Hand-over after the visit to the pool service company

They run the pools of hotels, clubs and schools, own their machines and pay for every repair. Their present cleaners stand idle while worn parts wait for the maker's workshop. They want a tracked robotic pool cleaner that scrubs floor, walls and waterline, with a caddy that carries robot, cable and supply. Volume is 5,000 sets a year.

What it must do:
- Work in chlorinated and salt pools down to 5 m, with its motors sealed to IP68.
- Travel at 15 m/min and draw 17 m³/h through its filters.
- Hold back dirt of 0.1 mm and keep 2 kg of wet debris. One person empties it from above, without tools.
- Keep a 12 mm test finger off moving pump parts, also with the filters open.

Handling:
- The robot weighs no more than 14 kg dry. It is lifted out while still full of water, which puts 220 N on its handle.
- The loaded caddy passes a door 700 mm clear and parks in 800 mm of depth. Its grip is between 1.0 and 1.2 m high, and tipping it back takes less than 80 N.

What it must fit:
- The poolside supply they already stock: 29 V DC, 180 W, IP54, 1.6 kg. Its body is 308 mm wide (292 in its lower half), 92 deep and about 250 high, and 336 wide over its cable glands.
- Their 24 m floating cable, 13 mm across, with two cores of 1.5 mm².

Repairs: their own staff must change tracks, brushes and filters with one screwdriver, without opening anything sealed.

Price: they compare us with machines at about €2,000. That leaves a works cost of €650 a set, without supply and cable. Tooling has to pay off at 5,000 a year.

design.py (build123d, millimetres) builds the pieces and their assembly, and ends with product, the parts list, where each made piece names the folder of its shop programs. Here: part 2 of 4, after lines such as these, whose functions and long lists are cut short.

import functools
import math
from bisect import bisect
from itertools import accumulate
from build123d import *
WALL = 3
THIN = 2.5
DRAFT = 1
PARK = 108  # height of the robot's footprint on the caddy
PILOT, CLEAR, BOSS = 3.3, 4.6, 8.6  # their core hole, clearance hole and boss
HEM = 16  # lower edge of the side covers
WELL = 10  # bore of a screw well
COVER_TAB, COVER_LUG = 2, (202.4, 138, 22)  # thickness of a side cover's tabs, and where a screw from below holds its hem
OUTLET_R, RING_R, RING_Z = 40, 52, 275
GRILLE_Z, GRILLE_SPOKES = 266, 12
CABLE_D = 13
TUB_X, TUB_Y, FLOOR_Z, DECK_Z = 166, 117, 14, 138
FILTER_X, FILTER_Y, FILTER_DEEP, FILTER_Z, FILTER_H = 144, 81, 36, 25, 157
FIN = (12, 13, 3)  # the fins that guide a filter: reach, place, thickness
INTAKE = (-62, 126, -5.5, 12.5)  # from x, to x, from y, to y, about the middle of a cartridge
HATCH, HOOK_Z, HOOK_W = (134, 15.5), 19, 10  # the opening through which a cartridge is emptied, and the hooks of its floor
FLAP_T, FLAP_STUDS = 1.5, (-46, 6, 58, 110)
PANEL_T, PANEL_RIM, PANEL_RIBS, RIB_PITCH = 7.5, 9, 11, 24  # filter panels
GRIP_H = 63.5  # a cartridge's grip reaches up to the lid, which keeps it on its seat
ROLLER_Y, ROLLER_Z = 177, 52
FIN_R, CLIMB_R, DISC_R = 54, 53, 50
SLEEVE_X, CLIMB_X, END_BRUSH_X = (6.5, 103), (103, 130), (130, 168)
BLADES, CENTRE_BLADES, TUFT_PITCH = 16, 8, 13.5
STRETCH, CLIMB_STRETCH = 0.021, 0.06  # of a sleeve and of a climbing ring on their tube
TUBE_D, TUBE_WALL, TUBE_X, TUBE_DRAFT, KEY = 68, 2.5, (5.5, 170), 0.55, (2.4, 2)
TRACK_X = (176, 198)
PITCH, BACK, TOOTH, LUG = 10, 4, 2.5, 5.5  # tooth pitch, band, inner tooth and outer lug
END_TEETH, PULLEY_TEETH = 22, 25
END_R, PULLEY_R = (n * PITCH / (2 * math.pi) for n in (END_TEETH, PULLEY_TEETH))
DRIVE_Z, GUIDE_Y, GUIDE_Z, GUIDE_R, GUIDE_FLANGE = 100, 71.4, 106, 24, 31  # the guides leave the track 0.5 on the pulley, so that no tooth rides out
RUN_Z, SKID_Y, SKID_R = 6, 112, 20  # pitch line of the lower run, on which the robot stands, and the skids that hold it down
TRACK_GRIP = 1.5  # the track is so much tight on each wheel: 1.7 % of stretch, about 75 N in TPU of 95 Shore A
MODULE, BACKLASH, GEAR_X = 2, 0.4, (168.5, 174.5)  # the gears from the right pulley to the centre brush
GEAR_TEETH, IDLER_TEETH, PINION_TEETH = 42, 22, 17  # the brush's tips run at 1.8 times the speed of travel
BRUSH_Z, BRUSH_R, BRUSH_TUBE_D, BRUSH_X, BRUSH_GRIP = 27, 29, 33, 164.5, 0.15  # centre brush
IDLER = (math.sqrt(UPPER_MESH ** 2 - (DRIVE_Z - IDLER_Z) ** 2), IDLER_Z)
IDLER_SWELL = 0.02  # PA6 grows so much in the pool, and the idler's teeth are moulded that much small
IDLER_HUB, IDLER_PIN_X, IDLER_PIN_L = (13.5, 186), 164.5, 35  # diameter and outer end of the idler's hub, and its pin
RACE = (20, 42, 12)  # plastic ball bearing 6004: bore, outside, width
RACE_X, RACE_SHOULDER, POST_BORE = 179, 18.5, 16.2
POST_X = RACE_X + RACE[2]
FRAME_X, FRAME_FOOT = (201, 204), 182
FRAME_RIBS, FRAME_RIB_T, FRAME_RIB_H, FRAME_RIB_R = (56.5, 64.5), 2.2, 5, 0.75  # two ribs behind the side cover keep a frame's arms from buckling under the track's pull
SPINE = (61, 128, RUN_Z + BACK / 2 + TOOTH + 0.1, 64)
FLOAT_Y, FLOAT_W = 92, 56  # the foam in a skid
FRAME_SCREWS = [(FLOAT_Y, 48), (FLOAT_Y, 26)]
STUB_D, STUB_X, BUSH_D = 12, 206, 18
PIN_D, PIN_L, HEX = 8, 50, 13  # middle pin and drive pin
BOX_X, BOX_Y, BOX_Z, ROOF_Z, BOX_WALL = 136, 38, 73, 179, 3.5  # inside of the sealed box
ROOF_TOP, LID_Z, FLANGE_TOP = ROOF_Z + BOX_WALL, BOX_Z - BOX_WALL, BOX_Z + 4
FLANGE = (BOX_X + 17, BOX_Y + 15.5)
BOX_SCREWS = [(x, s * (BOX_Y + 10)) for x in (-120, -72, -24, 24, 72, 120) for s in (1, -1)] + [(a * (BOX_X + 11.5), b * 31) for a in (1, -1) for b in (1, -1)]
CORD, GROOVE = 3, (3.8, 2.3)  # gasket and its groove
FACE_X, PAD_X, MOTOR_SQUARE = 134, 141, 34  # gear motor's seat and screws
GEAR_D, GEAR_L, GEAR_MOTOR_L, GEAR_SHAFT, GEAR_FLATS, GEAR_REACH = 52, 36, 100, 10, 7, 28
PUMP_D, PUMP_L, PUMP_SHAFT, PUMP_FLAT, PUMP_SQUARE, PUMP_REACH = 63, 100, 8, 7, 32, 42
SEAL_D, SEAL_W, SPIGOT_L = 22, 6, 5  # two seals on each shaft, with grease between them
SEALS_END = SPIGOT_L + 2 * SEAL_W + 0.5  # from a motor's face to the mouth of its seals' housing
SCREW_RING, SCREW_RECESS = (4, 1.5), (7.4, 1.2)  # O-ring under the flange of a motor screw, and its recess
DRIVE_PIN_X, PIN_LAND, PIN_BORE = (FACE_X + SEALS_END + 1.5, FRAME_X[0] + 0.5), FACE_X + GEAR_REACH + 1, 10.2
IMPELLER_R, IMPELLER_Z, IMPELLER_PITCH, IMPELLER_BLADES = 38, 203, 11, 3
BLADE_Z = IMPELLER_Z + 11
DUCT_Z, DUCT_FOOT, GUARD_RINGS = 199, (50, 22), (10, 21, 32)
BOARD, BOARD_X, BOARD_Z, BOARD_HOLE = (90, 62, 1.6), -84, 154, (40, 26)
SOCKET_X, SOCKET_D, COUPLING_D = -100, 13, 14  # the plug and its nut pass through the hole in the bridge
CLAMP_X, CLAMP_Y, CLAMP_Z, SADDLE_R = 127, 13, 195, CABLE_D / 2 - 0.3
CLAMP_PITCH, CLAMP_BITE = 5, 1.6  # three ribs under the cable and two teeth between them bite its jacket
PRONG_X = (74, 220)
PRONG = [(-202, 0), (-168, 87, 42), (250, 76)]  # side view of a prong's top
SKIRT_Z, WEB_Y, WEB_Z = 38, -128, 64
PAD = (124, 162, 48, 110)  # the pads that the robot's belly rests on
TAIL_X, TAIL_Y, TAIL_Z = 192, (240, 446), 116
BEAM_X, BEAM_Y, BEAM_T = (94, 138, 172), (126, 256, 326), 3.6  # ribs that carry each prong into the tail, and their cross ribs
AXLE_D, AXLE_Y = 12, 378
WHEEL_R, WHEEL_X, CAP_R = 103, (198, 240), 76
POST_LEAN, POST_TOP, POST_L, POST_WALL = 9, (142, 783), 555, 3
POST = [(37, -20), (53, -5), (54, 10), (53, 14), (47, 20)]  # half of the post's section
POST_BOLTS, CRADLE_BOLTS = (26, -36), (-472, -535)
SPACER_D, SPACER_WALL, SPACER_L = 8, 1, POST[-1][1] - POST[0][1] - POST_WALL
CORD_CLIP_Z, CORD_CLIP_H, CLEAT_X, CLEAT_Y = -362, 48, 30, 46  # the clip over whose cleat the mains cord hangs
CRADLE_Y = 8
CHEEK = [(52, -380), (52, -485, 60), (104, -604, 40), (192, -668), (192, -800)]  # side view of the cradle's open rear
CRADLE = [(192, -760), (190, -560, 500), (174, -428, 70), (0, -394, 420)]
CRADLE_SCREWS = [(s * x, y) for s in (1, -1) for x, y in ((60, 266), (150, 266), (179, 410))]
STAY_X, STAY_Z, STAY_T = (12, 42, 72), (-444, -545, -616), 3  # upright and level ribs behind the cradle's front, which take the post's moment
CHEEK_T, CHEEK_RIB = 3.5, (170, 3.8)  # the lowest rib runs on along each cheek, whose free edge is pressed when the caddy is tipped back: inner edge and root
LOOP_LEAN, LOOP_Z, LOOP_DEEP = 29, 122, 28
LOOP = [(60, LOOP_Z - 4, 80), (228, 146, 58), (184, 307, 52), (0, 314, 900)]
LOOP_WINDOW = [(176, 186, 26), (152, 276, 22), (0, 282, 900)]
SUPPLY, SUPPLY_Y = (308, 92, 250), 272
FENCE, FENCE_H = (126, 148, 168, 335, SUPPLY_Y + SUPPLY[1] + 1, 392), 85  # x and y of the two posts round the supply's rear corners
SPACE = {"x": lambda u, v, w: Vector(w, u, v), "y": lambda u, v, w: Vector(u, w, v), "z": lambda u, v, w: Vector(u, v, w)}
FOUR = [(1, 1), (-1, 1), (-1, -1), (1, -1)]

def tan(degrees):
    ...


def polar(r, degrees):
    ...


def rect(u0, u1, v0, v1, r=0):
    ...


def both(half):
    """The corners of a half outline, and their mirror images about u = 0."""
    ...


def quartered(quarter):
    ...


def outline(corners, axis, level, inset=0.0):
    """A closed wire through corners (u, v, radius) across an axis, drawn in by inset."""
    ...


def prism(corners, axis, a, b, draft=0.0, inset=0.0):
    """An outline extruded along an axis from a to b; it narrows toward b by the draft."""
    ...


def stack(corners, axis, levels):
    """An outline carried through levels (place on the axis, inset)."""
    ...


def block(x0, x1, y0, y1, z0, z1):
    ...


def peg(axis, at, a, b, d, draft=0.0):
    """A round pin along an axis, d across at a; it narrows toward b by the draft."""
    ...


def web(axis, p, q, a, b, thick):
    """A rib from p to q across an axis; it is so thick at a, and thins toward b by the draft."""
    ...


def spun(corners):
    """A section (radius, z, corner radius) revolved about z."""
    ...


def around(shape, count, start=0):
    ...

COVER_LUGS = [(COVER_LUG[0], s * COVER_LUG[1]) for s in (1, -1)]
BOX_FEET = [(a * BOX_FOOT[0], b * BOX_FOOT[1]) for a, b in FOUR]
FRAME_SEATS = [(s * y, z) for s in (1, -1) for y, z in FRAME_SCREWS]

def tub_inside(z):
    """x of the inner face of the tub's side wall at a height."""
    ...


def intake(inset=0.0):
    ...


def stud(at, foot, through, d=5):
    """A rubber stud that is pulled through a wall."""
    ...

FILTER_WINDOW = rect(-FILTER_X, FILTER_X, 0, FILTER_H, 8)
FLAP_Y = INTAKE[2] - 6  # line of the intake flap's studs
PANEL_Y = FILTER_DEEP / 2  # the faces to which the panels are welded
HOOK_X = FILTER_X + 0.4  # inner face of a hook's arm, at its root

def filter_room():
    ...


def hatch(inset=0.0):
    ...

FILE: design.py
def make_filter_frame():
    """A cartridge: dirty water comes in through its floor and leaves through a panel on each side."""
    groove = prism(rect(FILTER_X - 2, FILTER_X + 2, HOOK_Z - 0.2, HOOK_Z + 6.5), "y", HOOK_W / 2 + 3, -PANEL_Y, -0.55)
    with BuildPart() as frame:
        add(stack(FILTER_WINDOW, "y", [(-PANEL_Y, 0.3), (FIN[1], 0), (PANEL_Y, 0.3)]))
        add(block(-FILTER_X - FIN[0], FILTER_X + FIN[0], FIN[1] - FIN[2] / 2, FIN[1] + FIN[2] / 2, 10, FILTER_H - 10))
        add([filter_room(), prism(hatch(), "z", -1, 5, DRAFT), groove, groove.mirror(Plane.YZ)], mode=Mode.SUBTRACT)
        add(prism(both([(64, FILTER_H - 1), (48, FILTER_H + GRIP_H, 12)]), "y", FIN[1] - 1.5, FIN[1] + 1.5) - prism(both([(52, FILTER_H - 2), (40, FILTER_H + GRIP_H - 14, 6)]), "y", -PANEL_Y, PANEL_Y))
    return frame.part


def make_filter_floor():
    """Shuts the hatch, and carries the inlet. A thumb on the lip of each hook takes it off, to tip out the leaves and hose the mesh."""
    x, half = HOOK_X, HOOK_W / 2
    hook = [(x, 0), (x + 1.9, 0), (x + 2.1, HOOK_Z + 3.5), (x + 7, HOOK_Z + 3.5), (x + 7, HOOK_Z + 5.5), (x + 0.6, HOOK_Z + 5.5), (x - 2.1, HOOK_Z + 0.8), (x - 2.1, HOOK_Z), (x - 0.2, HOOK_Z)]
    plan = quartered([(x + 1.9, half + 2.6), (HATCH[0] + 4, half + 2.6), (HATCH[0] + 4, PANEL_Y + 4, 3)])
    with BuildPart() as floor:
        add(prism(plan, "z", -WALL, 0))
        add(around(block(HATCH[0] + 4, x, -half, half, -WALL, 0), 2), mode=Mode.SUBTRACT)
        add(around(prism(hook, "y", -HOOK_W, HOOK_W) & prism(rect(x - 5, x + 9, -half, half), "z", 0, 30, 0.55), 2))
        add(around(prism(hatch(0.25), "z", 0, WALL, 5) & block(HATCH[0] - 2.4, HATCH[0], -20, 20, 0, WALL), 2))  # lips that centre it
        add(around(prism(rect(-HATCH[0], HATCH[0], PANEL_Y - 1.6, PANEL_Y + 0.6), "z", -WALL, -WALL - 5, DRAFT), 2))
        add([prism(intake(), "z", -WALL, 0, DRAFT).translate((0, -FILTER_Y, 0)), *(peg("z", (u, FLAP_Y), -WALL, 0, 4) for u in FLAP_STUDS)], mode=Mode.SUBTRACT)
    return floor.part


def make_intake_flap():
    """A one-way flap over the cartridge's inlet."""
    with BuildPart() as flap:
        add(prism(rect(INTAKE[0] - 4, INTAKE[1] + 4, 0.7 - HATCH[1], HATCH[1] - 0.7, 3), "z", 0, FLAP_T))
        add([stud((x, FLAP_Y), 0, -WALL, 4) for x in FLAP_STUDS])
    return flap.part


PANEL = rect(-FILTER_X, FILTER_X, -FILTER_H / 2, FILTER_H / 2, 8)


def make_filter_panel():
    """Welded to the frame all round, so that no water passes beside the mesh. The mesh lies on its ribs, which bear 0.05 bar at 14 MPa."""
    w, h = FILTER_X - 2, FILTER_H / 2 - 2
    with BuildPart() as panel:
        add(prism(PANEL, "z", 0, PANEL_T, DRAFT, 0.3) - prism(PANEL, "z", 0, PANEL_T, -DRAFT, 3.3))
        add(prism(PANEL, "z", 0, 2, inset=2) - prism(PANEL, "z", 0, 2, -DRAFT, PANEL_RIM))
        add(prism(PANEL, "z", 0, -1.5, 5, 3.7) - prism(PANEL, "z", 0, -1.5, -5, 5.1))  # a lip that centres it
        add([prism(rect(-1.2, 1.2, -h, h), "z", 0, PANEL_T, DRAFT).translate((RIB_PITCH * (k - (PANEL_RIBS - 1) / 2), 0, 0)) for k in range(PANEL_RIBS)])
        add(prism(rect(-w, w, -1, 1), "z", 0, WALL, DRAFT))
    return panel.part


def make_filter_mesh():
    with BuildPart() as mesh:
        add(prism(PANEL, "z", -0.4, 0, inset=5.4))
    return mesh.part


# ================================================================ tracks and rollers
GUIDE_PATH_R = GUIDE_R + BACK / 2 + LUG - TRACK_GRIP
# What the track's pitch line wraps, anticlockwise as seen from +x: y, z, radius (negative on its back).
WRAPS = [(ROLLER_Y, ROLLER_Z, END_R - TRACK_GRIP), (GUIDE_Y, GUIDE_Z, -GUIDE_PATH_R), (0, DRIVE_Z, PULLEY_R - TRACK_GRIP), (-GUIDE_Y, GUIDE_Z, -GUIDE_PATH_R),
         (-ROLLER_Y, ROLLER_Z, END_R - TRACK_GRIP), (-SKID_Y, RUN_Z + SKID_R, SKID_R), (SKID_Y, RUN_Z + SKID_R, SKID_R)]


def track_legs():
    """For each wrap: the heading on which the track arrives, the angle that it turns, and the straight run that follows."""
    leave, runs = [], []
    for (y0, z0, r0), (y1, z1, r1) in zip(WRAPS, WRAPS[1:] + WRAPS[:1]):
        span = math.hypot(y1 - y0, z1 - z0)
        leave.append(math.atan2(z1 - z0, y1 - y0) - math.asin((r1 - r0) / span))
        runs.append(math.sqrt(span ** 2 - (r1 - r0) ** 2))
    return [(leave[k - 1], (leave[k] - leave[k - 1]) % math.copysign(2 * math.pi, WRAPS[k][2]), runs[k]) for k in range(len(WRAPS))]


LEGS = track_legs()
STARTS = [0, *accumulate(turn * wrap[2] + run for wrap, (_, turn, run) in zip(WRAPS, LEGS))]
TRACK_TEETH = 2 * round((STARTS[-1] + TRACK_GRIP * sum(abs(turn) for _, turn, _ in LEGS[:-2])) / (2 * PITCH))
TRACK_PITCH = STARTS[-1] / TRACK_TEETH  # before it is stretched


def on_track(s, out=0.0):
    """The point s along the pitch line, and out from it."""
    s %= STARTS[-1]
    k = min(bisect(STARTS, s), len(WRAPS)) - 1
    (y, z, r), (heading, turn, _) = WRAPS[k], LEGS[k]
    arc = min(s - STARTS[k], turn * r)
    heading, run = heading + arc / r, s - STARTS[k] - arc
    return y + (r + out) * math.sin(heading) + run * math.cos(heading), z - (r + out) * math.cos(heading) + run * math.sin(heading)


def direction(a, b):
    """The direction from a to b in the side view."""
    return math.degrees(math.atan2(b[1] - a[1], b[0] - a[0]))


def turned(at, angle):
    """The place of a wheel whose own x points that way in the side view."""
    return Pos(0, *at) * Rot(0, 90, 0) * Rot(0, 0, angle + 90)


def meshed(k):
    """The centre of a toothed wheel, and the turn at which a gap meets the tooth in the middle of its wrap."""
    return WRAPS[k][:2], direction(WRAPS[k], on_track(round(wrap_middle(k) / TRACK_PITCH) * TRACK_PITCH))


def geared(driver, driver_teeth, at, teeth):
    """The centre of a gear, and the turn at which it meshes with its driver."""
    line = direction(driver[0], at)
    return at, line + 180 + ((line - driver[1]) * driver_teeth - 180) / teeth


def wrap_middle(k):
    return STARTS[k] + LEGS[k][1] * WRAPS[k][2] / 2


def make_track():
    def edge(out):
        edges = []
        for k, (_, turn, _) in enumerate(LEGS):
            a, b, c, d = (SPACE["x"](*on_track(s, out), TRACK_X[0]) for s in (STARTS[k], wrap_middle(k), STARTS[k] + turn * WRAPS[k][2], STARTS[k + 1]))
            edges += [Edge.make_three_point_arc(a, b, c), Edge.make_line(c, d)]
        return Wire(edges)

    def cog(s, root, tip, low, high):
        return prism([on_track(s - root, low), on_track(s - tip, high), on_track(s + tip, high), on_track(s + root, low)], "x", *TRACK_X)
    with BuildPart() as track:
        extrude(Face(edge(BACK / 2), [edge(-BACK / 2)]), TRACK_X[1] - TRACK_X[0], dir=(1, 0, 0))
        teeth = [cog(k * TRACK_PITCH, 2.6, 1.4, -BACK / 2 + 0.5, -BACK / 2 - TOOTH + 0.1) for k in range(TRACK_TEETH)]
        add(teeth + [cog(k * TRACK_PITCH, 5, 2.2, BACK / 2 - 0.8, BACK / 2 + LUG - 0.1) for k in range(0, TRACK_TEETH, 2)])
    return track.part


def toothed(r, teeth, a, b):
    """A rim for the track that narrows from a to b by the draft; its first gap lies on +x."""
    tip, root = r - BACK / 2 - 0.03, r - BACK / 2 - TOOTH - 0.1
    gap = [(root, -1.7), (tip + 0.5, -3), (tip + 0.5, 3), (root, 1.7)]
    return peg("z", (0, 0), a, b, 2 * tip, 0.55).cut(*around(prism(gap, "z", a, b, -0.55), teeth))


def spur(teeth, a, b, module=MODULE):
    """A gear with 20 degree involute teeth, which narrow from a to b by the draft; its first tooth lies on +x."""
    pitch = module * teeth / 2
    base, root, tip = pitch * math.cos(math.radians(20)), pitch - 1.25 * module, pitch + module

    def roll(r):
        angle = math.acos(min(base / r, 1))
        return math.degrees(math.tan(angle) - angle)

    def profile(z, inset):
        def point(r, k, side):
            half = 90 / teeth - math.degrees(BACKLASH / 4 / pitch + inset / r) + roll(pitch) - roll(r)
            return Vector(*polar(r - inset, 360 * k / teeth + side * half), z)
        flank, edges = [root, (root + pitch) / 2, pitch, (pitch + tip) / 2, tip], []
        for k in range(teeth):
            edges += [Edge.make_spline([point(r, k, -1) for r in flank]), Edge.make_line(point(tip, k, -1), point(tip, k, 1)),
                      Edge.make_spline([point(r, k, 1) for r in flank[::-1]]), Edge.make_line(point(root, k, 1), point(root, k + 1, -1))]
        return Wire(edges)
    return Solid.make_loft([profile(a, 0), profile(b, abs(b - a) * tan(0.6))], ruled=True)


def spigot(tube_d, a, b, grip=0.05):
    """Fits in a roller tube from its shoulder at a to b, with slots for the tube's keys."""
    r, way, drawn = tube_d / 2 - TUBE_WALL + grip, math.copysign(1, b - a), abs(b - a) * tan(TUBE_DRAFT)
    wall = spun([(r - THIN, a), (r, a), (r - drawn, b - way), (r - 0.8, b), (r - THIN + 0.25, b)])
    return wall.cut(*around(prism(rect(r - 5, r + 1, -KEY[0] / 2 - 0.1, KEY[0] / 2 + 0.1), "z", a, b + way, -TUBE_DRAFT), 4))


def stub():
    """A hollow stub axle, through which its roller floods and drains."""
    r = STUB_D / 2
    return spun([(r - THIN - 0.1, STUB_X), (r - THIN + 0.1, TRACK_X[1] - 2), (r + 3, TRACK_X[1] - 2), (r + 3, TRACK_X[1] + 0.8), (r, TRACK_X[1] + 0.8), (r, STUB_X - 0.6), (r - 0.6, STUB_X)])


def roller_end(rim, tube_d, tube_end, flange_r, grip=0.05):
    """A wheel with its stub axle, flange and spigot."""
    hollow = tube_d / 2 - TUBE_WALL + grip - THIN
    with BuildPart() as wheel:
        add([rim, peg("z", (0, 0), tube_end, tube_end + WALL, 2 * flange_r, DRAFT)])
        add([peg("z", (0, 0), tube_end, tube_end + WALL, 2 * hollow, 14), peg("z", (0, 0), tube_end, TRACK_X[1] - 2, 2 * hollow - 1.4, 0.6)], mode=Mode.SUBTRACT)
        add(peg("z", (0, 0), tube_end, STUB_X, STUB_D), mode=Mode.SUBTRACT)
        add([stub(), spigot(tube_d, tube_end, tube_end - 20, grip)])
    return wheel.part


def make_end_wheel():
    with BuildPart() as wheel:
        add(roller_end(toothed(END_R, END_TEETH, TUBE_X[1] + WALL, TRACK_X[1] + 0.5), TUBE_D, TUBE_X[1], END_R + 8))
    return wheel.part


PINION_FLANGE = MODULE * (PINION_TEETH + 2) / 2 + 0.5


def make_brush_pinion():
    """One at each end of the centre brush; the right one is driven."""
    rim = spur(PINION_TEETH, BRUSH_X + WALL, GEAR_X[1]) + peg("z", (0, 0), GEAR_X[1], TRACK_X[1] + 0.5, 26.6, 0.6)
    with BuildPart() as pinion:
        add(roller_end(rim, BRUSH_TUBE_D, BRUSH_X, PINION_FLANGE, BRUSH_GRIP))
    return pinion.part


def make_idler():
    """Between the right pulley's gear and the centre brush's pinion."""
    (a, b), (hub, end) = GEAR_X, IDLER_HUB
    module = MODULE / (1 + IDLER_SWELL)
    rim = module * (IDLER_TEETH - 2.5) - 2 * WALL
    with BuildPart() as idler:
        add(spur(IDLER_TEETH, a, b, module))
        add([peg("z", (0, 0), a, a + 1.7, rim, 3), peg("z", (0, 0), b, b - 1.7, rim, 3)], mode=Mode.SUBTRACT)
        add([peg("z", (0, 0), a + 2, face, hub, 0.6) for face in (a, end)])
        add([*(peg("z", (0, 0), (a + end) / 2, face, PIN_D + 0.2, -0.55) for face in (a, end)), peg("z", (0, 0), end, end - 0.6, PIN_D + 1.4, 45)], mode=Mode.SUBTRACT)
    return idler.part


def make_roller_hub():
    """Its bore is blind, and so the two hubs of a roller keep the middle pin in place."""
    end = PIN_L / 2 + 1
    with BuildPart() as hub:
        add(peg("z", (0, 0), TUBE_X[0], TUBE_X[0] - WALL, 2 * DISC_R, DRAFT))
        add([spigot(TUBE_D, TUBE_X[0], TUBE_X[0] + 20), peg("z", (0, 0), TUBE_X[0], end + THIN, PIN_D + 6, 0.6)])
        add([peg("z", (0, 0), end, TUBE_X[0] - WALL, PIN_D + 0.12, -0.55), peg("z", (0, 0), TUBE_X[0] - WALL, TUBE_X[0] - WALL + 0.7, PIN_D + 1.8, 45)], mode=Mode.SUBTRACT)
        add(around(peg("z", (23, 0), TUBE_X[0] - WALL, TUBE_X[0], 7), 4, 45), mode=Mode.SUBTRACT)  # air holes
    return hub.part


def make_roller_tube():
    """Its bore and keys are drawn from both ends."""
    r, middle = TUBE_D / 2 - TUBE_WALL, sum(TUBE_X) / 2
    with BuildPart() as tube:
        add(peg("z", (0, 0), *TUBE_X, TUBE_D))
        for end in TUBE_X:
            keys = around(prism(rect(r - KEY[1], r + 1, -KEY[0] / 2, KEY[0] / 2), "z", end, middle, -TUBE_DRAFT), 4)
            add(peg("z", (0, 0), end, middle, 2 * r, TUBE_DRAFT).cut(*keys), mode=Mode.SUBTRACT)
    return tube.part


def make_brush_tube():
    r = BRUSH_TUBE_D / 2 - TUBE_WALL
    with BuildPart() as tube:
        with BuildSketch():
            Circle(BRUSH_TUBE_D / 2)
            Circle(r, mode=Mode.SUBTRACT)
            with PolarLocations(r - KEY[1] / 2 + 0.25, 4):
                Rectangle(KEY[1] + 0.5, KEY[0])
        extrude(amount=BRUSH_X, both=True)
    return tube.part


def finned(tube_d, tip, a, b, blades):
    """A soft sleeve: long blades, and between each two a row of short slanted tufts."""
    root, count = tube_d / 2 + 1, round((b - a) / TUFT_PITCH)
    blade = prism([(root, -1.2), (tip, -0.6), (tip, 0.6), (root, 1.2)], "z", a + 0.5, b - 0.5)
    tuft = prism([(root, -1.1), (tip - 1, -0.6), (tip - 1, 0.6), (root, 1.1)], "z", -3.5, 3.5)
    tufts = [tuft.rotate(Axis.X, 45 * (-1) ** row).translate((0, 0, a + (b - a) * (k + 0.5) / count)).rotate(Axis.Z, 360 / blades * (row + 0.5))
             for row in range(blades) for k in range(count)]
    with BuildPart() as sleeve:
        add(peg("z", (0, 0), a, b, tube_d + 4.4) - peg("z", (0, 0), a, b, tube_d * (1 - STRETCH)))
        add(around(blade, blades) + tufts)
    return sleeve.part


def make_brush_sleeve():
    return finned(TUBE_D, FIN_R, *SLEEVE_X, BLADES)


def make_end_brush():
    return finned(TUBE_D, FIN_R, *END_BRUSH_X, BLADES)


def make_centre_sleeve():
    """Three of them cover the centre brush."""
    return finned(BRUSH_TUBE_D, BRUSH_R, 0.3 - BRUSH_X / 3, BRUSH_X / 3 - 0.3, CENTRE_BLADES)


def make_climbing_ring():
    bore = TUBE_D / 2 * (1 - CLIMB_STRETCH)
    with BuildPart() as ring:
        add(spun([(bore, CLIMB_X[0]), (CLIMB_R, CLIMB_X[0], 2), (CLIMB_R, CLIMB_X[1], 2), (bore, CLIMB_X[1])]))
    return ring.part


def make_bush():
    a, bore = TRACK_X[1] + 1.3, STUB_D / 2 + 0.15
    with BuildPart() as bush:
        add(spun([(bore + 0.5, a), (BUSH_D / 2 + THIN, a), (BUSH_D / 2 + THIN, FRAME_X[0]), (BUSH_D / 2, FRAME_X[0]), (BUSH_D / 2, FRAME_X[1] + 0.1),
                  (BUSH_D / 2 - 0.5, STUB_X), (bore, STUB_X), (bore, a + 0.5)]))
    return bush.part


def race_seat(a):
    """The room for a ball bearing, with a lead-in at a and a shoulder for its outer ring."""
    r = RACE[1] / 2 - 0.05
    return spun([(0, a), (r + 0.7, a), (r + 0.5, RACE_X - 0.6), (r + RACE[2] * tan(0.55), RACE_X), (r, POST_X), (RACE_SHOULDER, POST_X), (RACE_SHOULDER - 0.03, POST_X + THIN), (0, POST_X + THIN)])


def make_drive_pulley():
    """Its gear is the track's inner flange, and on the right it drives the centre brush."""
    (a, b), web, top = GEAR_X, POST_X + THIN, FRAME_X[0]
    rim, hollow = MODULE * (GEAR_TEETH - 2.5) / 2 - WALL, PULLEY_R - BACK / 2 - TOOTH - 2.2
    with BuildPart() as pulley:
        add([spur(GEAR_TEETH, b, a), toothed(PULLEY_R, PULLEY_TEETH, b, TRACK_X[1] + 0.5)])
        add([peg("z", (0, 0), a, b - THIN, 2 * rim, 3), peg("z", (0, 0), a, web, 2 * hollow, 0.6), peg("z", (0, 0), top, web + THIN, 2 * hollow - 0.4, 0.6)], mode=Mode.SUBTRACT)
        add([peg("z", (0, 0), web, RACE_X - 1, RACE[1] + 2 * THIN, 0.6) - race_seat(RACE_X - 1), peg("z", (0, 0), web, top, HEX + 7, 0.6)])
        with BuildSketch(Plane.XY.offset(web)):
            RegularPolygon(HEX / 2 + 0.1, 6, major_radius=False)
        extrude(amount=10, mode=Mode.SUBTRACT)
    return pulley.part


def double_d(d, flats, a, b):
    return peg("z", (0, 0), a, b, d) & block(-d, d, -flats / 2, flats / 2, a, b)


def make_drive_pin():
    """Loose between motor shaft and pulley, and bored out behind the land that takes the shaft's flats."""
    a, b = DRIVE_PIN_X
    with BuildPart() as pin:
        with BuildSketch(Plane.XY.offset(a)):
            RegularPolygon(HEX / 2, 6, major_radius=False)
        extrude(amount=b - a)
        add([double_d(GEAR_SHAFT + 0.1, GEAR_FLATS + 0.1, a, b), spun([(0, b), (PIN_BORE / 2, b), (PIN_BORE / 2, PIN_LAND), (0, PIN_LAND - PIN_BORE / 2 * tan(31))])], mode=Mode.SUBTRACT)
    return pin.part


def make_guide_wheel():
    """Its flange keeps the track on."""
    a, b = TRACK_X[0] - 0.5, TRACK_X[1] + 0.5
    with BuildPart() as wheel:
        add([peg("z", (0, 0), b, a, 2 * GUIDE_R + 0.2, 0.55), peg("z", (0, 0), b, FRAME_X[0], 2 * GUIDE_FLANGE, DRAFT)])
        add([race_seat(a), peg("z", (0, 0), FRAME_X[0], POST_X + THIN, 2 * GUIDE_R - 2 * THIN, 0.6)], mode=Mode.SUBTRACT)
    return wheel.part


BUSH_SEATS = [(ROLLER_Y, ROLLER_Z), (-ROLLER_Y, ROLLER_Z), (0, BRUSH_Z)]


def spine(s):
    return [(s * SPINE[0], SPINE[2], 4), (s * (SPINE[1] - 4), SPINE[2], 12), (s * SPINE[1], SPINE[3], 6), (s * SPINE[0], SPINE[3], 4)]


def make_track_frame():
    """Lies inside a track: two skids, a C-clip for each roller and the centre brush, the idler's boss, and two bosses for the side cover's screws."""
    (x, y, z), low, r = COVER_LUG, SPINE[2] - 0.5, BUSH_D / 2
    plate = both([(SPINE[0] - 8, HEM - 1), (SPINE[0] - 2, low), (SPINE[1] + 2, low, 6), (SPINE[1] + 2, z), (y + 8, z), (ROLLER_Y - 16, ROLLER_Z - 14), (ROLLER_Y + 17, ROLLER_Z - 14, 4),
                  (ROLLER_Y + 17, ROLLER_Z + 17, 16), (SPINE[1], SPINE[3] + 3)])
    reach = ROLLER_Y - r - 2
    with BuildPart() as frame:
        add(prism(plate, "x", *FRAME_X, DRAFT))
        add([web("x", (-reach, level), (reach, level), FRAME_X[1], FRAME_X[1] + FRAME_RIB_H, FRAME_RIB_T) for level in FRAME_RIBS])
        fillet(frame.faces().filter_by(Axis.X).sort_by(Axis.X)[1].inner_wires().edges(), FRAME_RIB_R)
        for s in (1, -1):
            add(prism(spine(s), "x", FRAME_X[0], TUB_X + 3, 0.6) - prism(spine(s), "x", FRAME_X[0], TUB_X + 3, -0.6, 2.7))
            add(stack(rect(s * y - 4.2, s * y + 4.2, z, z + 15), "x", [(x - 4.2, 0.04), (FRAME_X[0], 0), (x + 3.8, 0.06)]))
        for at in BUSH_SEATS:
            throat = prism([(at[0] + u, at[1] + v) for u, v in both([(r + 1.5, -16), (r - 0.5, -3.5), (r - 0.5, 0)])], "x", 195, 210)
            add([peg("x", at, 195, 210, BUSH_D), throat], mode=Mode.SUBTRACT)
        add([*(peg("x", at, FRAME_X[0], FRAME_FOOT, WELL + 5, 0.6) for at in FRAME_SEATS), peg("x", IDLER, FRAME_X[0], IDLER_HUB[1] + 0.5, IDLER_HUB[0], 0.6)])
        holes = [peg("x", at, FRAME_X[1], FRAME_FOOT + THIN, WELL + 0.3, 0.6) for at in FRAME_SEATS] + [peg("x", at, FRAME_FOOT, FRAME_X[1], CLEAR) for at in FRAME_SEATS]
        holes += [peg("x", IDLER, IDLER_HUB[1], IDLER_PIN_X + IDLER_PIN_L, PIN_D - 0.08), peg("x", IDLER, IDLER_HUB[1] + 0.5, IDLER_HUB[1] + 1, PIN_D + 0.9, 45)]
        holes += [peg("x", IDLER, IDLER_PIN_X + IDLER_PIN_L, FRAME_X[1], PIN_D - 2)]
        add(holes + [peg("z", at, z - 1, z + 12.5, PILOT) for at in COVER_LUGS], mode=Mode.SUBTRACT)
    return frame.part


def make_side_float():
    """Foam that fills a skid. With the handle's floats it leaves the robot about 2 N of weight under water, against 7 N with which the jet presses it on a wall."""
    with BuildPart() as foam:
        add(prism(rect(FLOAT_Y - FLOAT_W / 2, FLOAT_Y + FLOAT_W / 2, SPINE[2] + 3.1, SPINE[3] - 3.1, 9), "x", FRAME_X[0], TUB_X + 0.55, DRAFT))
        add([peg("x", at, FRAME_X[0], TUB_X, WELL + 5.2, -DRAFT) for at in FRAME_SCREWS], mode=Mode.SUBTRACT)
    return foam.part


def ring(d0, d1, a, b):
    with BuildPart() as piece:
        with BuildSketch(Plane.XY.offset(a)):
            Circle(d1 / 2)
            Circle(d0 / 2, mode=Mode.SUBTRACT)
        extrude(amount=b - a)
    return piece.part


def make_race_inner():
    return ring(RACE[0], 27, 0, RACE[2])


def make_race_outer():
    with BuildPart() as race:
        add(ring(27.5, RACE[1], 0, RACE[2]))
        chamfer(race.edges().filter_by(GeomType.CIRCLE).sort_by(SortBy.RADIUS)[-2:], 0.3)
    return race.part


def dowel(length):
    """ISO 2338."""
    with BuildPart() as pin:
        Cylinder(PIN_D / 2, length, align=(Align.CENTER, Align.CENTER, Align.MIN))
        chamfer(pin.edges().filter_by(GeomType.CIRCLE), 0.5)
    return pin.part


# ================================================================ sealed motor unit
BOX = rect(-BOX_X, BOX_X, -BOX_Y, BOX_Y, 8)
GASKET_LINE = -BOX_WALL / 2 - 1.2  # outside the box's inner face
GEAR_SCREWS = [(a * MOTOR_SQUARE / 2, DRIVE_Z + b * MOTOR_SQUARE / 2) for a, b in FOUR]
PUMP_SCREWS = [(a * PUMP_SQUARE / 2, b * PUMP_SQUARE / 2) for a, b in FOUR]
DUCT_FEET = [(a * DUCT_FOOT[0], b * DUCT_FOOT[1]) for a, b in FOUR]
BOARD_SEATS = [(BOARD_X + a * BOARD_HOLE[0], b * BOARD_HOLE[1]) for a, b in FOUR]
CLAMP_SEATS = [(CLAMP_X, s * CLAMP_Y) for s in (1, -1)]
DUCT_SEAT = DUCT_Z - 1


def flange():
    return rect(-FLANGE[0], FLANGE[0], -FLANGE[1], FLANGE[1], 6)


def box_room():
    return prism(BOX, "z", BOX_Z, ROOF_Z, 0.6)


def make_motor_shim():
    """A wedge that takes up the draft of the box, so that a gear motor stands square."""
    half = GEAR_D / 2 - 3
    with BuildPart() as shim:
        add(prism(rect(-half, half, DRIVE_Z - half, DRIVE_Z + half, 5), "x", FACE_X, BOX_X + 1, DRAFT) & box_room())
        add([peg("x", (0, DRIVE_Z), FACE_X, BOX_X, SEAL_D + 0.2), *(peg("x", at, FACE_X, BOX_X, 4.3) for at in GEAR_SCREWS)], mode=Mode.SUBTRACT)
    return shim.part

def make_motor_box():
    mouth, seal_top = FACE_X + SEALS_END, ROOF_Z + SEALS_END
    end = [peg("x", (0, DRIVE_Z), BOX_X + 1, mouth, SEAL_D + 6.4, 0.6)] + [peg("x", at, BOX_X + 1, PAD_X, 10.4, 0.6) for at in GEAR_SCREWS]
    end_holes = [peg("x", (0, DRIVE_Z), FACE_X - 1, mouth + 1, SEAL_D), peg("x", (0, DRIVE_Z), mouth, mouth - 1, SEAL_D + 0.8, 20)]
    end_holes += [peg("x", at, FACE_X - 1, PAD_X + 1, 4.3) for at in GEAR_SCREWS] + [peg("x", at, PAD_X - SCREW_RECESS[1], PAD_X, SCREW_RECESS[0]) for at in GEAR_SCREWS]
    rib = [(BOX_Y + 1, FLANGE_TOP), (BOX_Y + 10, FLANGE_TOP), (BOX_Y + 4, ROOF_Z - 6), (BOX_Y, ROOF_Z - 6)]
    with BuildPart() as box:
        add(stack(BOX, "z", [(BOX_Z, -BOX_WALL), (ROOF_TOP - 2, -BOX_WALL + 1.15), (ROOF_TOP, -BOX_WALL + 3)]))
        add(prism(flange(), "z", BOX_Z, FLANGE_TOP, DRAFT))
        add([copy for x in (-96, -48, 0, 48, 96) for copy in around(prism(rib, "x", x - 2, x + 2) & prism(rect(x - 1.9, x + 1.9, 0, 60), "z", FLANGE_TOP, ROOF_Z, 0.55), 2)])
        add(box_room(), mode=Mode.SUBTRACT)
        add([copy for part in end for copy in around(part, 2)])
        tops = [peg("z", (0, 0), ROOF_TOP, seal_top, SEAL_D + 6.4, 0.6)]
        tops += [prism(rect(-1.2, 1.2, -reach, reach), "z", ROOF_TOP, CLAMP_Z - CABLE_D / 2 + CLAMP_BITE, DRAFT).translate((CLAMP_X + k * CLAMP_PITCH, 0, 0)) for k, reach in ((-1, 7), (0, CLAMP_Y), (1, 7))]
        tops += [peg("z", at, ROOF_TOP, DUCT_SEAT, BOSS + 0.4, 0.6) for at in DUCT_FEET] + [peg("z", at, ROOF_TOP, CLAMP_Z + 1.5, BOSS + 0.4, 0.6) for at in CLAMP_SEATS]
        add(tops + [peg("z", at, ROOF_Z, BOARD_Z + BOARD[2], 6.8, 0.6) for at in BOARD_SEATS])
        holes = [copy for hole in end_holes for copy in around(hole, 2)] + [peg("z", at, BOX_Z - 1, FLANGE_TOP + 1, CLEAR) for at in BOX_SCREWS + BOX_FEET]
        holes += [peg("z", (0, 0), ROOF_Z - 1, seal_top + 1, SEAL_D), peg("z", (0, 0), seal_top, seal_top - 1, SEAL_D + 0.8, 20), peg("z", (SOCKET_X, 0), ROOF_Z - 1, ROOF_TOP + 1, SOCKET_D + 0.2)]
        holes += [peg("z", at, ROOF_Z - 1, ROOF_TOP + 1, 4.3) for at in PUMP_SCREWS] + [peg("z", at, DUCT_SEAT, ROOF_TOP - 0.5, PILOT + 0.15, 0.55) for at in DUCT_FEET + CLAMP_SEATS]
        holes += [peg("z", at, BOARD_Z, ROOF_Z - 1, 2.3) for at in BOARD_SEATS] + [peg("z", at, ROOF_TOP - SCREW_RECESS[1], ROOF_TOP, SCREW_RECESS[0]) for at in PUMP_SCREWS]
        holes += [prism(BOX, "z", BOX_Z, BOX_Z + GROOVE[1], inset=GASKET_LINE - GROOVE[0] / 2) - prism(BOX, "z", BOX_Z, BOX_Z + GROOVE[1], inset=GASKET_LINE + GROOVE[0] / 2)]
        add(holes, mode=Mode.SUBTRACT)
    return box.part


def make_box_cover():
    with BuildPart() as cover:
        add(prism(flange(), "z", BOX_Z, LID_Z, DRAFT))
        add(prism(BOX, "z", BOX_Z, BOX_Z + 1, 3, 0.4) - prism(BOX, "z", BOX_Z, BOX_Z + 1, -3, 2.4))
        add([peg("z", at, LID_Z, LID_Z - 10, BOSS, 0.6) for at in BOX_SCREWS])
        add([peg("z", at, BOX_Z + 1, LID_Z - 11, PILOT + 0.15, 0.55) for at in BOX_SCREWS] + [peg("z", at, BOX_Z + 1, LID_Z - 1, CLEAR) for at in BOX_FEET], mode=Mode.SUBTRACT)
    return cover.part


def make_box_gasket():
    path = outline(BOX, "z", 0, GASKET_LINE)
    with BuildPart() as gasket:
        with BuildSketch(Plane(path @ 0, z_dir=path % 0)):
            Circle(CORD / 2)
        sweep(path=path)
    return gasket.part


def make_gear_motor():
    """Brushed motor, spur gearbox and Hall encoder; its face lies on z = 0."""
    with BuildPart() as motor:
        add(prism(rect(-GEAR_D / 2 + 3, GEAR_D / 2 - 3, -GEAR_D / 2 + 3, GEAR_D / 2 - 3, 6), "z", 0, -12))
        add(spun([(0, SPIGOT_L), (SEAL_D / 2 - 0.5, SPIGOT_L), (SEAL_D / 2 - 0.1, SPIGOT_L - 0.5), (SEAL_D / 2 - 0.1, 0), (22, 0), (22, -12), (GEAR_D / 2 - 1, -12), (GEAR_D / 2 - 1, -GEAR_L),
                  (GEAR_D / 2 - 2, -GEAR_L), (GEAR_D / 2 - 2, 14 - GEAR_MOTOR_L), (GEAR_D / 2 - 3, 14 - GEAR_MOTOR_L), (GEAR_D / 2 - 3, -GEAR_MOTOR_L, 3), (0, -GEAR_MOTOR_L)]))
        add([peg("z", (u, v - DRIVE_Z), 0, -11, 4) for u, v in GEAR_SCREWS] + [peg("z", (0, 0), SPIGOT_L, -20, GEAR_SHAFT + 0.06)], mode=Mode.SUBTRACT)
    return motor.part


def make_gear_motor_shaft():
    with BuildPart() as shaft:
        add([peg("z", (0, 0), -19.9, SEALS_END + 1, GEAR_SHAFT), double_d(GEAR_SHAFT, GEAR_FLATS, 0, GEAR_REACH)])
    return shaft.part


def make_pump_motor():
    with BuildPart() as motor:
        add(spun([(0, SPIGOT_L), (SEAL_D / 2 - 0.5, SPIGOT_L), (SEAL_D / 2 - 0.1, SPIGOT_L - 0.5), (SEAL_D / 2 - 0.1, 0), (PUMP_D / 2 - 1, 0, 2), (PUMP_D / 2 - 1, -10), (PUMP_D / 2, -10),
                  (PUMP_D / 2, 22 - PUMP_L), (PUMP_D / 2 - 1.5, 22 - PUMP_L), (PUMP_D / 2 - 1.5, 4 - PUMP_L, 3), (12, 4 - PUMP_L), (12, -PUMP_L, 1), (0, -PUMP_L)]))
        add([peg("z", at, 0, -14, 4) for at in PUMP_SCREWS] + [peg("z", (0, 0), SPIGOT_L, -80, PUMP_SHAFT + 0.06)], mode=Mode.SUBTRACT)
    return motor.part


def flatted(a, b, play=0.0, draft=0.0):
    """The pump shaft's D-section."""
    return peg("z", (0, 0), a, b, PUMP_SHAFT + play, draft) & prism(rect(-9, PUMP_FLAT - PUMP_SHAFT / 2 + play / 2, -9, 9), "z", a, b, draft)


def make_pump_shaft():
    with BuildPart() as shaft:
        add([peg("z", (0, 0), -79.9, IMPELLER_Z - ROOF_Z, PUMP_SHAFT), flatted(0, PUMP_REACH)])
        add(peg("z", (0, 0), PUMP_REACH, PUMP_REACH - 12, 4), mode=Mode.SUBTRACT)
    return shaft.part


def lip_seal(shaft_d):
    """Nitrile pressure seal with two lips and a stainless spring, its open side toward the water at +z."""
    r, h, w = shaft_d / 2, (SEAL_D - shaft_d) / 2, SEAL_W
    case = [(0.93, 0), (1, 0.1), (1, 0.9), (0.93, 1), (0.76, 1), (0.72, 0.95), (0.72, 0.28)]
    lip = [(0.3, 0.28), (0.25, 0.42), (0.3, 0.56), (0.3, 0.76), (0.36, 0.8), (0.36, 0.88), (0.3, 0.95), (0.23, 0.95), (0, 0.72), (0.205, 0.28), (0.01, 0.08), (0.01, 0)]
    with BuildPart() as seal:
        add(spun([(r + a * h, b * w) for a, b in case] + [(r + a * w, b * w) for a, b in lip]))
    return seal.part


def make_drive_collar():
    """Stretched over the housing of a drive shaft's seals and pressed on the tub wall, it keeps dirt that comes through the drive post out of the tub."""
    mouth, end = FACE_X + SEALS_END, tub_inside(DRIVE_Z) + 0.4
    bore, skirt, inner, neck = SEAL_D / 2 + 2.8, SEAL_D / 2 + 5, HEX / 2 + 1.7, HEX / 2 + 3  # the neck stands between the tub's ribs
    with BuildPart() as collar:
        add(spun([(inner, mouth), (bore, mouth), (bore, mouth - 6), (skirt, mouth - 6), (skirt, mouth + 1.8), (neck, mouth + 1.8), (neck, end), (inner, end)]))
    return collar.part


def blade_face(rise):
    """The room under a flat blade that lies along +x; turning anticlockwise, it lifts the water."""
    return block(0, 60, -60, 60, -60, rise).rotate(Axis.X, -IMPELLER_PITCH).translate((0, 0, BLADE_Z))


def petal(inset=0.0):
    """A blade's outline along the shaft."""
    ends = BLADE_Z - 50, BLADE_Z + 50
    return prism([(3, -4), (22, -27, 9), (46, -20), (46, 20), (22, 27, 9), (3, 4)], "z", *ends, inset=inset) & peg("z", (0, 0), *ends, 2 * (IMPELLER_R - inset))


def make_impeller():
    top = ROOF_Z + PUMP_REACH + 3.2
    with BuildPart() as impeller:
        add([peg("z", (0, 0), BLADE_Z, end, PUMP_SHAFT + 7, 0.6) for end in (IMPELLER_Z, top)])
        add(around((petal() & blade_face(1.2)) - blade_face(-1.2), IMPELLER_BLADES))
        add([flatted(top - 3, IMPELLER_Z, 0.02, -0.55), peg("z", (0, 0), IMPELLER_Z, top, 4.3)], mode=Mode.SUBTRACT)
    return impeller.part


def make_duct():
    """Rings across its mouth keep a finger from the impeller while a lid is open."""
    with BuildPart() as duct:
        add(peg("z", (0, 0), DUCT_SEAT + THIN, GRILLE_Z, 2 * OUTLET_R + 5.8, 0.55))
        add(prism(rect(-DUCT_FOOT[0] - 6, DUCT_FOOT[0] + 6, -DUCT_FOOT[1] - 6, DUCT_FOOT[1] + 6, 6), "z", DUCT_SEAT + THIN, DUCT_SEAT, DRAFT))
        add(peg("z", (0, 0), DUCT_SEAT + THIN, DUCT_SEAT, 2 * OUTLET_R + 12, DRAFT))
        add([peg("z", (0, 0), DUCT_SEAT + THIN, GRILLE_Z, 2 * OUTLET_R - 1, -0.55), peg("z", (0, 0), DUCT_SEAT + THIN, DUCT_SEAT, 2 * OUTLET_R - 1, -45)], mode=Mode.SUBTRACT)
        guard = [peg("z", (0, 0), DUCT_SEAT + THIN, DUCT_SEAT, 2 * r + 2, 3) - peg("z", (0, 0), DUCT_SEAT + THIN, DUCT_SEAT, 2 * r - 2, -3) for r in GUARD_RINGS]
        add(guard + around(prism(rect(GUARD_RINGS[0], OUTLET_R + 3.5, -1, 1), "z", DUCT_SEAT + THIN, DUCT_SEAT, 3), 6))
        add([peg("z", at, DUCT_SEAT - 1, DUCT_SEAT + 4, CLEAR) for at in DUCT_FEET], mode=Mode.SUBTRACT)
        add(around(block(OUTLET_R - 3, OUTLET_R + 4, -3.15, 3.15, GRILLE_Z - 3, GRILLE_Z), 4), mode=Mode.SUBTRACT)
    return duct.part


def make_cable_clamp():
    r, foot = SADDLE_R, CLAMP_Z + 1.5
    with BuildPart() as clamp:
        add(prism(rect(-7.5, 7.5, -CLAMP_Y - 6, CLAMP_Y + 6, 5), "z", foot, foot + WALL, DRAFT))
        add(peg("x", (0, CLAMP_Z), -7, 7, 2 * (r + THIN)) & prism(rect(-6.9, 6.9, -15, 15), "z", foot, foot + 12, DRAFT))
        teeth = [prism(rect(-0.7, 0.7, -9, 9), "z", foot, foot + 9, -5).translate((s * CLAMP_PITCH / 2, 0, 0)) for s in (1, -1)]
        add([peg("x", (0, CLAMP_Z), -9, 9, 2 * r).cut(*teeth), peg("x", (0, CLAMP_Z), -9, 9, CABLE_D - 2 * CLAMP_BITE)], mode=Mode.SUBTRACT)
        add([peg("z", (0, s * CLAMP_Y), foot - 1, foot + 9, CLEAR) for s in (1, -1)], mode=Mode.SUBTRACT)
    return clamp.part


def make_board():
    with BuildPart() as board:
        with BuildSketch():
            RectangleRounded(*BOARD[:2], 3)
            with GridLocations(2 * BOARD_HOLE[0], 2 * BOARD_HOLE[1], 2, 2):
                Circle(1.6, mode=Mode.SUBTRACT)
        extrude(amount=BOARD[2])
    return board.part


def make_desiccant():
    with BuildPart() as sachet:
        Box(60, 40, 9, align=(Align.CENTER, Align.CENTER, Align.MAX))
        fillet(sachet.edges(), 3)
    return sachet.part


def make_socket():
    """Two-pole IP68 panel socket; its flange stands on z = 0."""
    r, neck = SOCKET_D / 2, COUPLING_D / 2
    with BuildPart() as socket:
        add(spun([(0, -16), (4.5, -16), (4.5, -12), (r, -12), (r, 0), (7, 0), (7, 1.2), (9, 1.2), (9, 0), (10.5, 0), (10.5, 4), (neck, 4), (neck, 16), (5, 16), (5, 6), (0, 6)]))
    return socket.part


def make_socket_nut():
    with BuildPart() as nut:
        with BuildSketch():
            RegularPolygon(8.5, 6, major_radius=False)
            Circle(SOCKET_D / 2, mode=Mode.SUBTRACT)
        extrude(amount=-5)
    return nut.part


def o_ring(bore, cord):
    with BuildPart() as seal:
        Torus((bore + cord) / 2, cord / 2)
    return seal.part


def make_motor_plug():
    with BuildPart() as plug:
        add(spun([(0, 6), (4.9, 6), (4.9, 16), (6.3, 16), (6.3, 18), (4.5, 18), (4.2, 25), (0, 25)]))
    return plug.part


def make_plug_nut():
    with BuildPart() as nut:
        add(spun([(COUPLING_D / 2, 7), (8.5, 7), (8.5, 21, 1), (4.8, 21), (4.8, 18), (COUPLING_D / 2, 18)]))
        add(around(block(8, 9, -0.7, 0.7, 8, 20), 12))
    return nut.part


def tapping(d, length):
    """Pan-head screw for plastics."""
    with BuildPart() as screw:
        add(spun([(0, -length), (0.1 * d, -length), (d / 2, 0.8 * d - length), (d / 2, 0), (0.95 * d, 0), (0.95 * d, 0.48 * d), (0.62 * d, 0.83 * d), (0, 0.83 * d)]))
        add(around(block(-0.5 * d, 0.5 * d, -0.1 * d, 0.1 * d, 0.45 * d, d), 4)[:2], mode=Mode.SUBTRACT)
    return screw.part


def pan_screw(d, length):
    """ISO 7045."""
    with BuildPart() as screw:
        add(spun([(0, -length), (0.38 * d, -length), (d / 2, 0.12 * d - length), (d / 2, 0), (0.97 * d, 0), (0.97 * d, 0.34 * d), (0.6 * d, 0.76 * d), (0, 0.76 * d)]))
        add(around(block(-0.5 * d, 0.5 * d, -0.1 * d, 0.1 * d, 0.35 * d, d), 4)[:2], mode=Mode.SUBTRACT)
    return screw.part


def make_motor_screw():
    """ISO 7380-2 M4 x 16."""
    with BuildPart() as screw:
        add(spun([(0, -16), (1.55, -16), (2, -15.5), (2, 0), (4.7, 0), (4.7, 0.8), (3.7, 0.8), (2.7, 1.8), (1.6, 2.2), (0, 2.2)]))
        with BuildSketch(Plane.XY.offset(0.9)):
            RegularPolygon(1.25, 6, major_radius=False)
        extrude(amount=2, mode=Mode.SUBTRACT)
    return screw.part


def make_cap_nut():
    """DIN 1587 M5."""
    with BuildPart() as nut:
        with BuildSketch():
            RegularPolygon(4, 6, major_radius=False)
        extrude(amount=4)
        add(spun([(0, 4), (3.8, 4), (3.8, 10, 3.6), (0, 10)]))
        add(peg("z", (0, 0), 0, 7.5, 5), mode=Mode.SUBTRACT)
    return nut.part


# ================================================================ caddy
ON_POST = Pos(0, *POST_TOP) * Rot(POST_LEAN, 0, 0)  # post, cradle, handle and hanger are drawn about the top of the post
SECTION = both(POST)


def prong(inset):
    side_view = [(PRONG[0][0] - 4, -10), *PRONG[1:], (PRONG[-1][0], -10)]
    with BuildPart() as arm:
        add(prism(side_view, "x", 60, 240, inset=inset))
        add(prism(rect(*PRONG_X, -230, 290), "z", -12, 100, 3, inset - 1), mode=Mode.INTERSECT)
        fillet([e for e in arm.edges() if e.bounding_box().max.Z > 40 and e.bounding_box().size.Y > 0.2 * e.length], 12 - inset)
        add(prism([(PRONG_X[1] + 9, 150), (TAIL_X - 4, 238), (TAIL_X - 4, 300), (260, 300)], "z", -15, 100, -3, -inset), mode=Mode.SUBTRACT)
    return arm.part


def base_body(inset):
    """The base as a solid, or the room under its walls."""
    low, lap = (-12, 6) if inset else (-5, 8)
    pads = [prism(rect(PAD[0] - 8, PAD[1] + 8, s * (PAD[2] - 8), s * (PAD[3] + 8), 12), "z", 70, PARK + FLOOR_Z - inset, 11, inset) for s in (1, -1)]
    arm = prong(inset).fuse(*pads)
    web = prism(rect(-PRONG_X[0] - lap, PRONG_X[0] + lap, WEB_Y, TAIL_Y[0] + lap - 2), "z", low, WEB_Z - inset, DRAFT, inset)
    tail = stack(rect(-TAIL_X, TAIL_X, *TAIL_Y, 16), "z", [(low, inset - 1), (TAIL_Z - 3 - inset * 0.4, inset + 1), (TAIL_Z - inset, 4 + inset * 0.4)])
    return arm, arm.mirror(Plane.YZ), web, tail


def under_skirt(rise=0.0):
    return prism([(-260, -30), (-260, rise), (-158, rise), (-140, SKIRT_Z + 12 + rise, 14), (-90, SKIRT_Z + 4 + rise), (480, SKIRT_Z + rise), (480, -30)], "x", -260, 260)


def fences(a, b, inset=0.0, draft=DRAFT):
    """The posts that keep the supply in when the caddy is tipped back."""
    x0, x1, x2, y0, y1, y2 = FENCE
    plan = [(x0, y1, 5), (x1, y1, 3), (x1, y0, 5), (x2, y0, 5), (x2, y2, 12), (x0, y2, 5)]
    return [prism([(s * x, y, r) for x, y, r in plan], "z", a, b, draft, inset) for s in (1, -1)]


def make_caddy_base():
    toe = [(PRONG[0][0] - 3, 0), (PRONG[0][0] + 2, 0), (PRONG[0][0] + 12, 27), (PRONG[0][0] + 9, 27)]
    ribs = [prism(rect(x - 1.1, x + 1.1, -260, 0), "z", 0, 40, 0.6) & prism(toe, "x", x - 2, x + 2) for x in range(PRONG_X[0] + 9, PRONG_X[1] - 4, 21)]
    ribs += [prism(rect(PRONG_X[0] + 6, PRONG_X[1] - 8, PRONG[0][0] - 3, PRONG[0][0] + 2), "z", 0, THIN)]
    ribs += [prism([(x - s * 1.5, 0), (x + s * 4.5, 0), (x - s * 1.5, 32)], "y", -183, -179) & prism(rect(60, 240, -182.1, -179.9), "z", 0, 40, 0.6) for x, s in zip(PRONG_X, (-1, 1))]
    slots = [prism(rect(x - 3, x + 3, y - 9, y + 9, 2.9), "z", 76, 88, -DRAFT, 0.1) for x in range(PRONG_X[0] + 28, PRONG_X[1] - 24, 18) for y in (-24, 0, 24)]
    beams = [web("z", (s * x, BEAM_Y[0]), (s * x, BEAM_Y[2]), TAIL_Z, SKIRT_Z - 2, BEAM_T) for x in BEAM_X for s in (1, -1)]
    beams += [web("z", (s * PRONG_X[0], y), (s * PRONG_X[1], y), TAIL_Z, SKIRT_Z - 2, BEAM_T) for y in BEAM_Y[:2] for s in (1, -1)]
    beams += [web("z", (-TAIL_X, BEAM_Y[2]), (TAIL_X, BEAM_Y[2]), TAIL_Z, SKIRT_Z - 2, BEAM_T)]
    with BuildPart() as base:
        add(list(base_body(0)))
        add(fences(TAIL_Z, TAIL_Z + FENCE_H))
        add([*(room.cut(*beams) for room in base_body(WALL)), *fences(TAIL_Z - WALL - 1, TAIL_Z + FENCE_H - WALL, WALL), under_skirt()], mode=Mode.SUBTRACT)
        add(ribs + [rib.mirror(Plane.YZ) for rib in ribs])
        add([prism(rect(x - 1.6, x + 1.6, TAIL_Y[0] + 2.5, TAIL_Y[1] - 2.5), "z", TAIL_Z - 1, 70, 0.6) for x in (-120, 0, 120)])
        add([peg("z", at, TAIL_Z - 1, TAIL_Z - 16, BOSS, 0.6) for at in CRADLE_SCREWS])
        add([peg("x", (AXLE_Y, WHEEL_R), s * (TAIL_X - 3), s * (WHEEL_X[0] - 0.5), AXLE_D + 7, 0.6) for s in (1, -1)])
        add(slots + [slot.mirror(Plane.YZ) for slot in slots] + [peg("z", at, TAIL_Z + 1, TAIL_Z - 17, PILOT) for at in CRADLE_SCREWS], mode=Mode.SUBTRACT)
        notch = [(AXLE_Y + u, WHEEL_R + v) for u, v in both([(AXLE_D / 2 + 0.6, -40), (AXLE_D / 2 + 0.1, AXLE_D / 2)])]
        add([peg("x", (AXLE_Y, WHEEL_R), -WHEEL_X[0], WHEEL_X[0], AXLE_D + 0.1), prism(notch, "x", -130, 130)], mode=Mode.SUBTRACT)
    return base.part


def on_tail(rise):
    """All that lies under a height over the base's tail, seen from the post."""
    return block(-300, 300, 100, 600, -200, TAIL_Z + rise).moved(ON_POST.inverse())


def make_cradle():
    arch, deep = both(CRADLE), 200
    body = stack(arch, "y", [(CRADLE_Y, 14), (CRADLE_Y + 3, 7), (CRADLE_Y + 9, 2.5), (CRADLE_Y + 18, 1), (deep, -1.5)])
    channel = both([(POST[3][0] + 2, CRADLE_Y - 1), (POST[3][0] + 0.5, POST[3][1] + 0.3), (POST[4][0] + 0.3, POST[4][1])])

    def seat(wall):
        """The channel in which the post stands."""
        side_view = [(0, -POST_L - wall - 0.25), (POST[4][1] + 5, -POST_L - wall + 0.06), (POST[4][1] + 5, -380), (0, -380)]
        return prism(channel, "z", -POST_L - 9, -380, inset=-wall) & prism(side_view, "x", -70, 70)

    def ahead_of(y):
        return block(-300, 300, 100, y, 0, 500).moved(ON_POST.inverse())
    # The upright ribs end before the supply, the level ones before the way of the screws in the floor.
    stays = [web("y", (s * x, -700), (s * x, -380), CRADLE_Y, 70, STAY_T) & ahead_of(SUPPLY_Y - 1) for x in STAY_X for s in (1, -1)]
    stays += [web("y", (-200, z), (200, z), CRADLE_Y, 70, STAY_T) & ahead_of(CRADLE_SCREWS[0][1] - 6) for z in STAY_Z]
    stays += [web("y", (s * CHEEK_RIB[0], STAY_Z[-1]), (s * 200, STAY_Z[-1]), CRADLE_Y, 130, CHEEK_RIB[1]) for s in (1, -1)]
    room = stack(arch, "y", [(CRADLE_Y + WALL, 14.6), (CRADLE_Y + 5.3, 9), (CRADLE_Y + 10.3, 5.6), (CRADLE_Y + 18.3, CHEEK_T + 1), (deep + 1, CHEEK_T - 1.5)]) - on_tail(WALL) - seat(WALL)
    with BuildPart() as cradle:
        add(body - on_tail(0))
        add(room.cut(*stays), mode=Mode.SUBTRACT)
        band = prism(arch, "y", CRADLE_Y + 24, 110, -0.6, 0) - prism(arch, "y", CRADLE_Y + 24, 110, -0.6, THIN)  # the ribbed band along its flanks
        add([band & prism(rect(-250, 250, z, z + 3.8), "y", 112, 20, 0.55) for z in range(-590, -455, 7)])
        add([seat(0), prism([*CHEEK, (260, -800), (260, -380)], "x", -250, 250)], mode=Mode.SUBTRACT)
        add([peg("y", at, 0, 40, 5.5) for at in SPACER_SEATS], mode=Mode.SUBTRACT)
        notch = [(FENCE[0] - 1, FENCE[4] - 1), (FENCE[1] - 1.5, FENCE[4] - 1), (FENCE[1] - 1, FENCE[3] - 1), (FENCE[2] + 1, FENCE[3] - 1), (FENCE[2] + 3, 470), (FENCE[0] - 3, 470)]
        add([prism([(s * x, y) for x, y in notch], "z", TAIL_Z - 1, TAIL_Z + WALL + 1).moved(ON_POST.inverse()) for s in (1, -1)], mode=Mode.SUBTRACT)
        add([peg("z", at, TAIL_Z - 1, TAIL_Z + 5, CLEAR).moved(ON_POST.inverse()) for at in CRADLE_SCREWS], mode=Mode.SUBTRACT)
    return cradle.part


NECK_SEATS, SPACER_SEATS = ([(s * POST_BOLTS[0], z) for s in (1, -1) for z in levels] for levels in (POST_BOLTS[1:], CRADLE_BOLTS))
POST_HOLES = NECK_SEATS + SPACER_SEATS


def make_post():
    with BuildPart() as post:
        add(prism(SECTION, "z", -POST_L, 0) - prism(SECTION, "z", -POST_L, 0, inset=POST_WALL))
        add([peg("y", at, -30, 30, 5.5) for at in POST_HOLES] + [peg("y", at, 0, 30, SPACER_D - 0.1) for at in SPACER_SEATS], mode=Mode.SUBTRACT)
    return post.part


def make_spacer():
    """Keeps a bolt from crushing the post."""
    return ring(SPACER_D - 2 * SPACER_WALL, SPACER_D, 0, SPACER_L)


def make_cord_clip():
    """Its springy jaws reach round the post's flanks and squeeze it."""
    a, b, rear = CORD_CLIP_Z, CORD_CLIP_Z + CORD_CLIP_H, POST[-1][1]
    play = CORD_CLIP_H * tan(0.6) - 0.05
    with BuildPart() as clip:
        add(prism(SECTION, "z", a, b, 0.6, -play - THIN) & prism(rect(-70, 70, -10, 40), "z", a, b, 0.6))
        add(prism(rect(CLEAT_X - 1.5, CLEAT_X + 1.5, rear + 1, CLEAT_Y + 1), "z", a, a + 26, 0.6))
        add(prism(rect(CLEAT_X - 36, CLEAT_X + 18, CLEAT_Y, CLEAT_Y + WALL, 1), "z", a, a + 42, 0.6))
        add(prism(SECTION, "z", a, b, 0.6, -play), mode=Mode.SUBTRACT)
    return clip.part


def leaning(shape):
    """Slants a shape of the loop back from the post, and keeps its draw along y."""
    return shape.transform_geometry(Matrix([[1, 0, 0, 0], [0, 1, tan(LOOP_LEAN), -LOOP_Z * tan(LOOP_LEAN)], [0, 0, 1, 0], [0, 0, 0, 1]]))


LOOP_FRONT = POST[0][1] + 4


def loop_body(wall, back):
    def levels(way):
        return [(LOOP_FRONT + wall, way * (10 + wall * 0.3)), (LOOP_FRONT + 3 + wall * 0.75, way * (4.5 + wall * 0.7)), (LOOP_FRONT + 9 + wall * 0.3, way * (1 + wall)), (LOOP_FRONT + back, way * wall)]
    return leaning(stack(both(LOOP), "y", levels(1))) - leaning(stack(both(LOOP_WINDOW), "y", [(LOOP_FRONT - 1, -12 - wall), *levels(-1)[1:-1], (LOOP_FRONT + back + 0.1, -wall)]))


def loop_y(z, depth):
    return LOOP_FRONT + depth + (z - LOOP_Z) * tan(LOOP_LEAN)


def neck_pocket(inset, side_view):
    """A hollow in the rear of the neck."""
    return prism(both([POST[0], POST[1], (POST[1][0] + 0.7, 35)]), "z", -70, 140, inset=inset) & prism(side_view, "x", -60, 60)
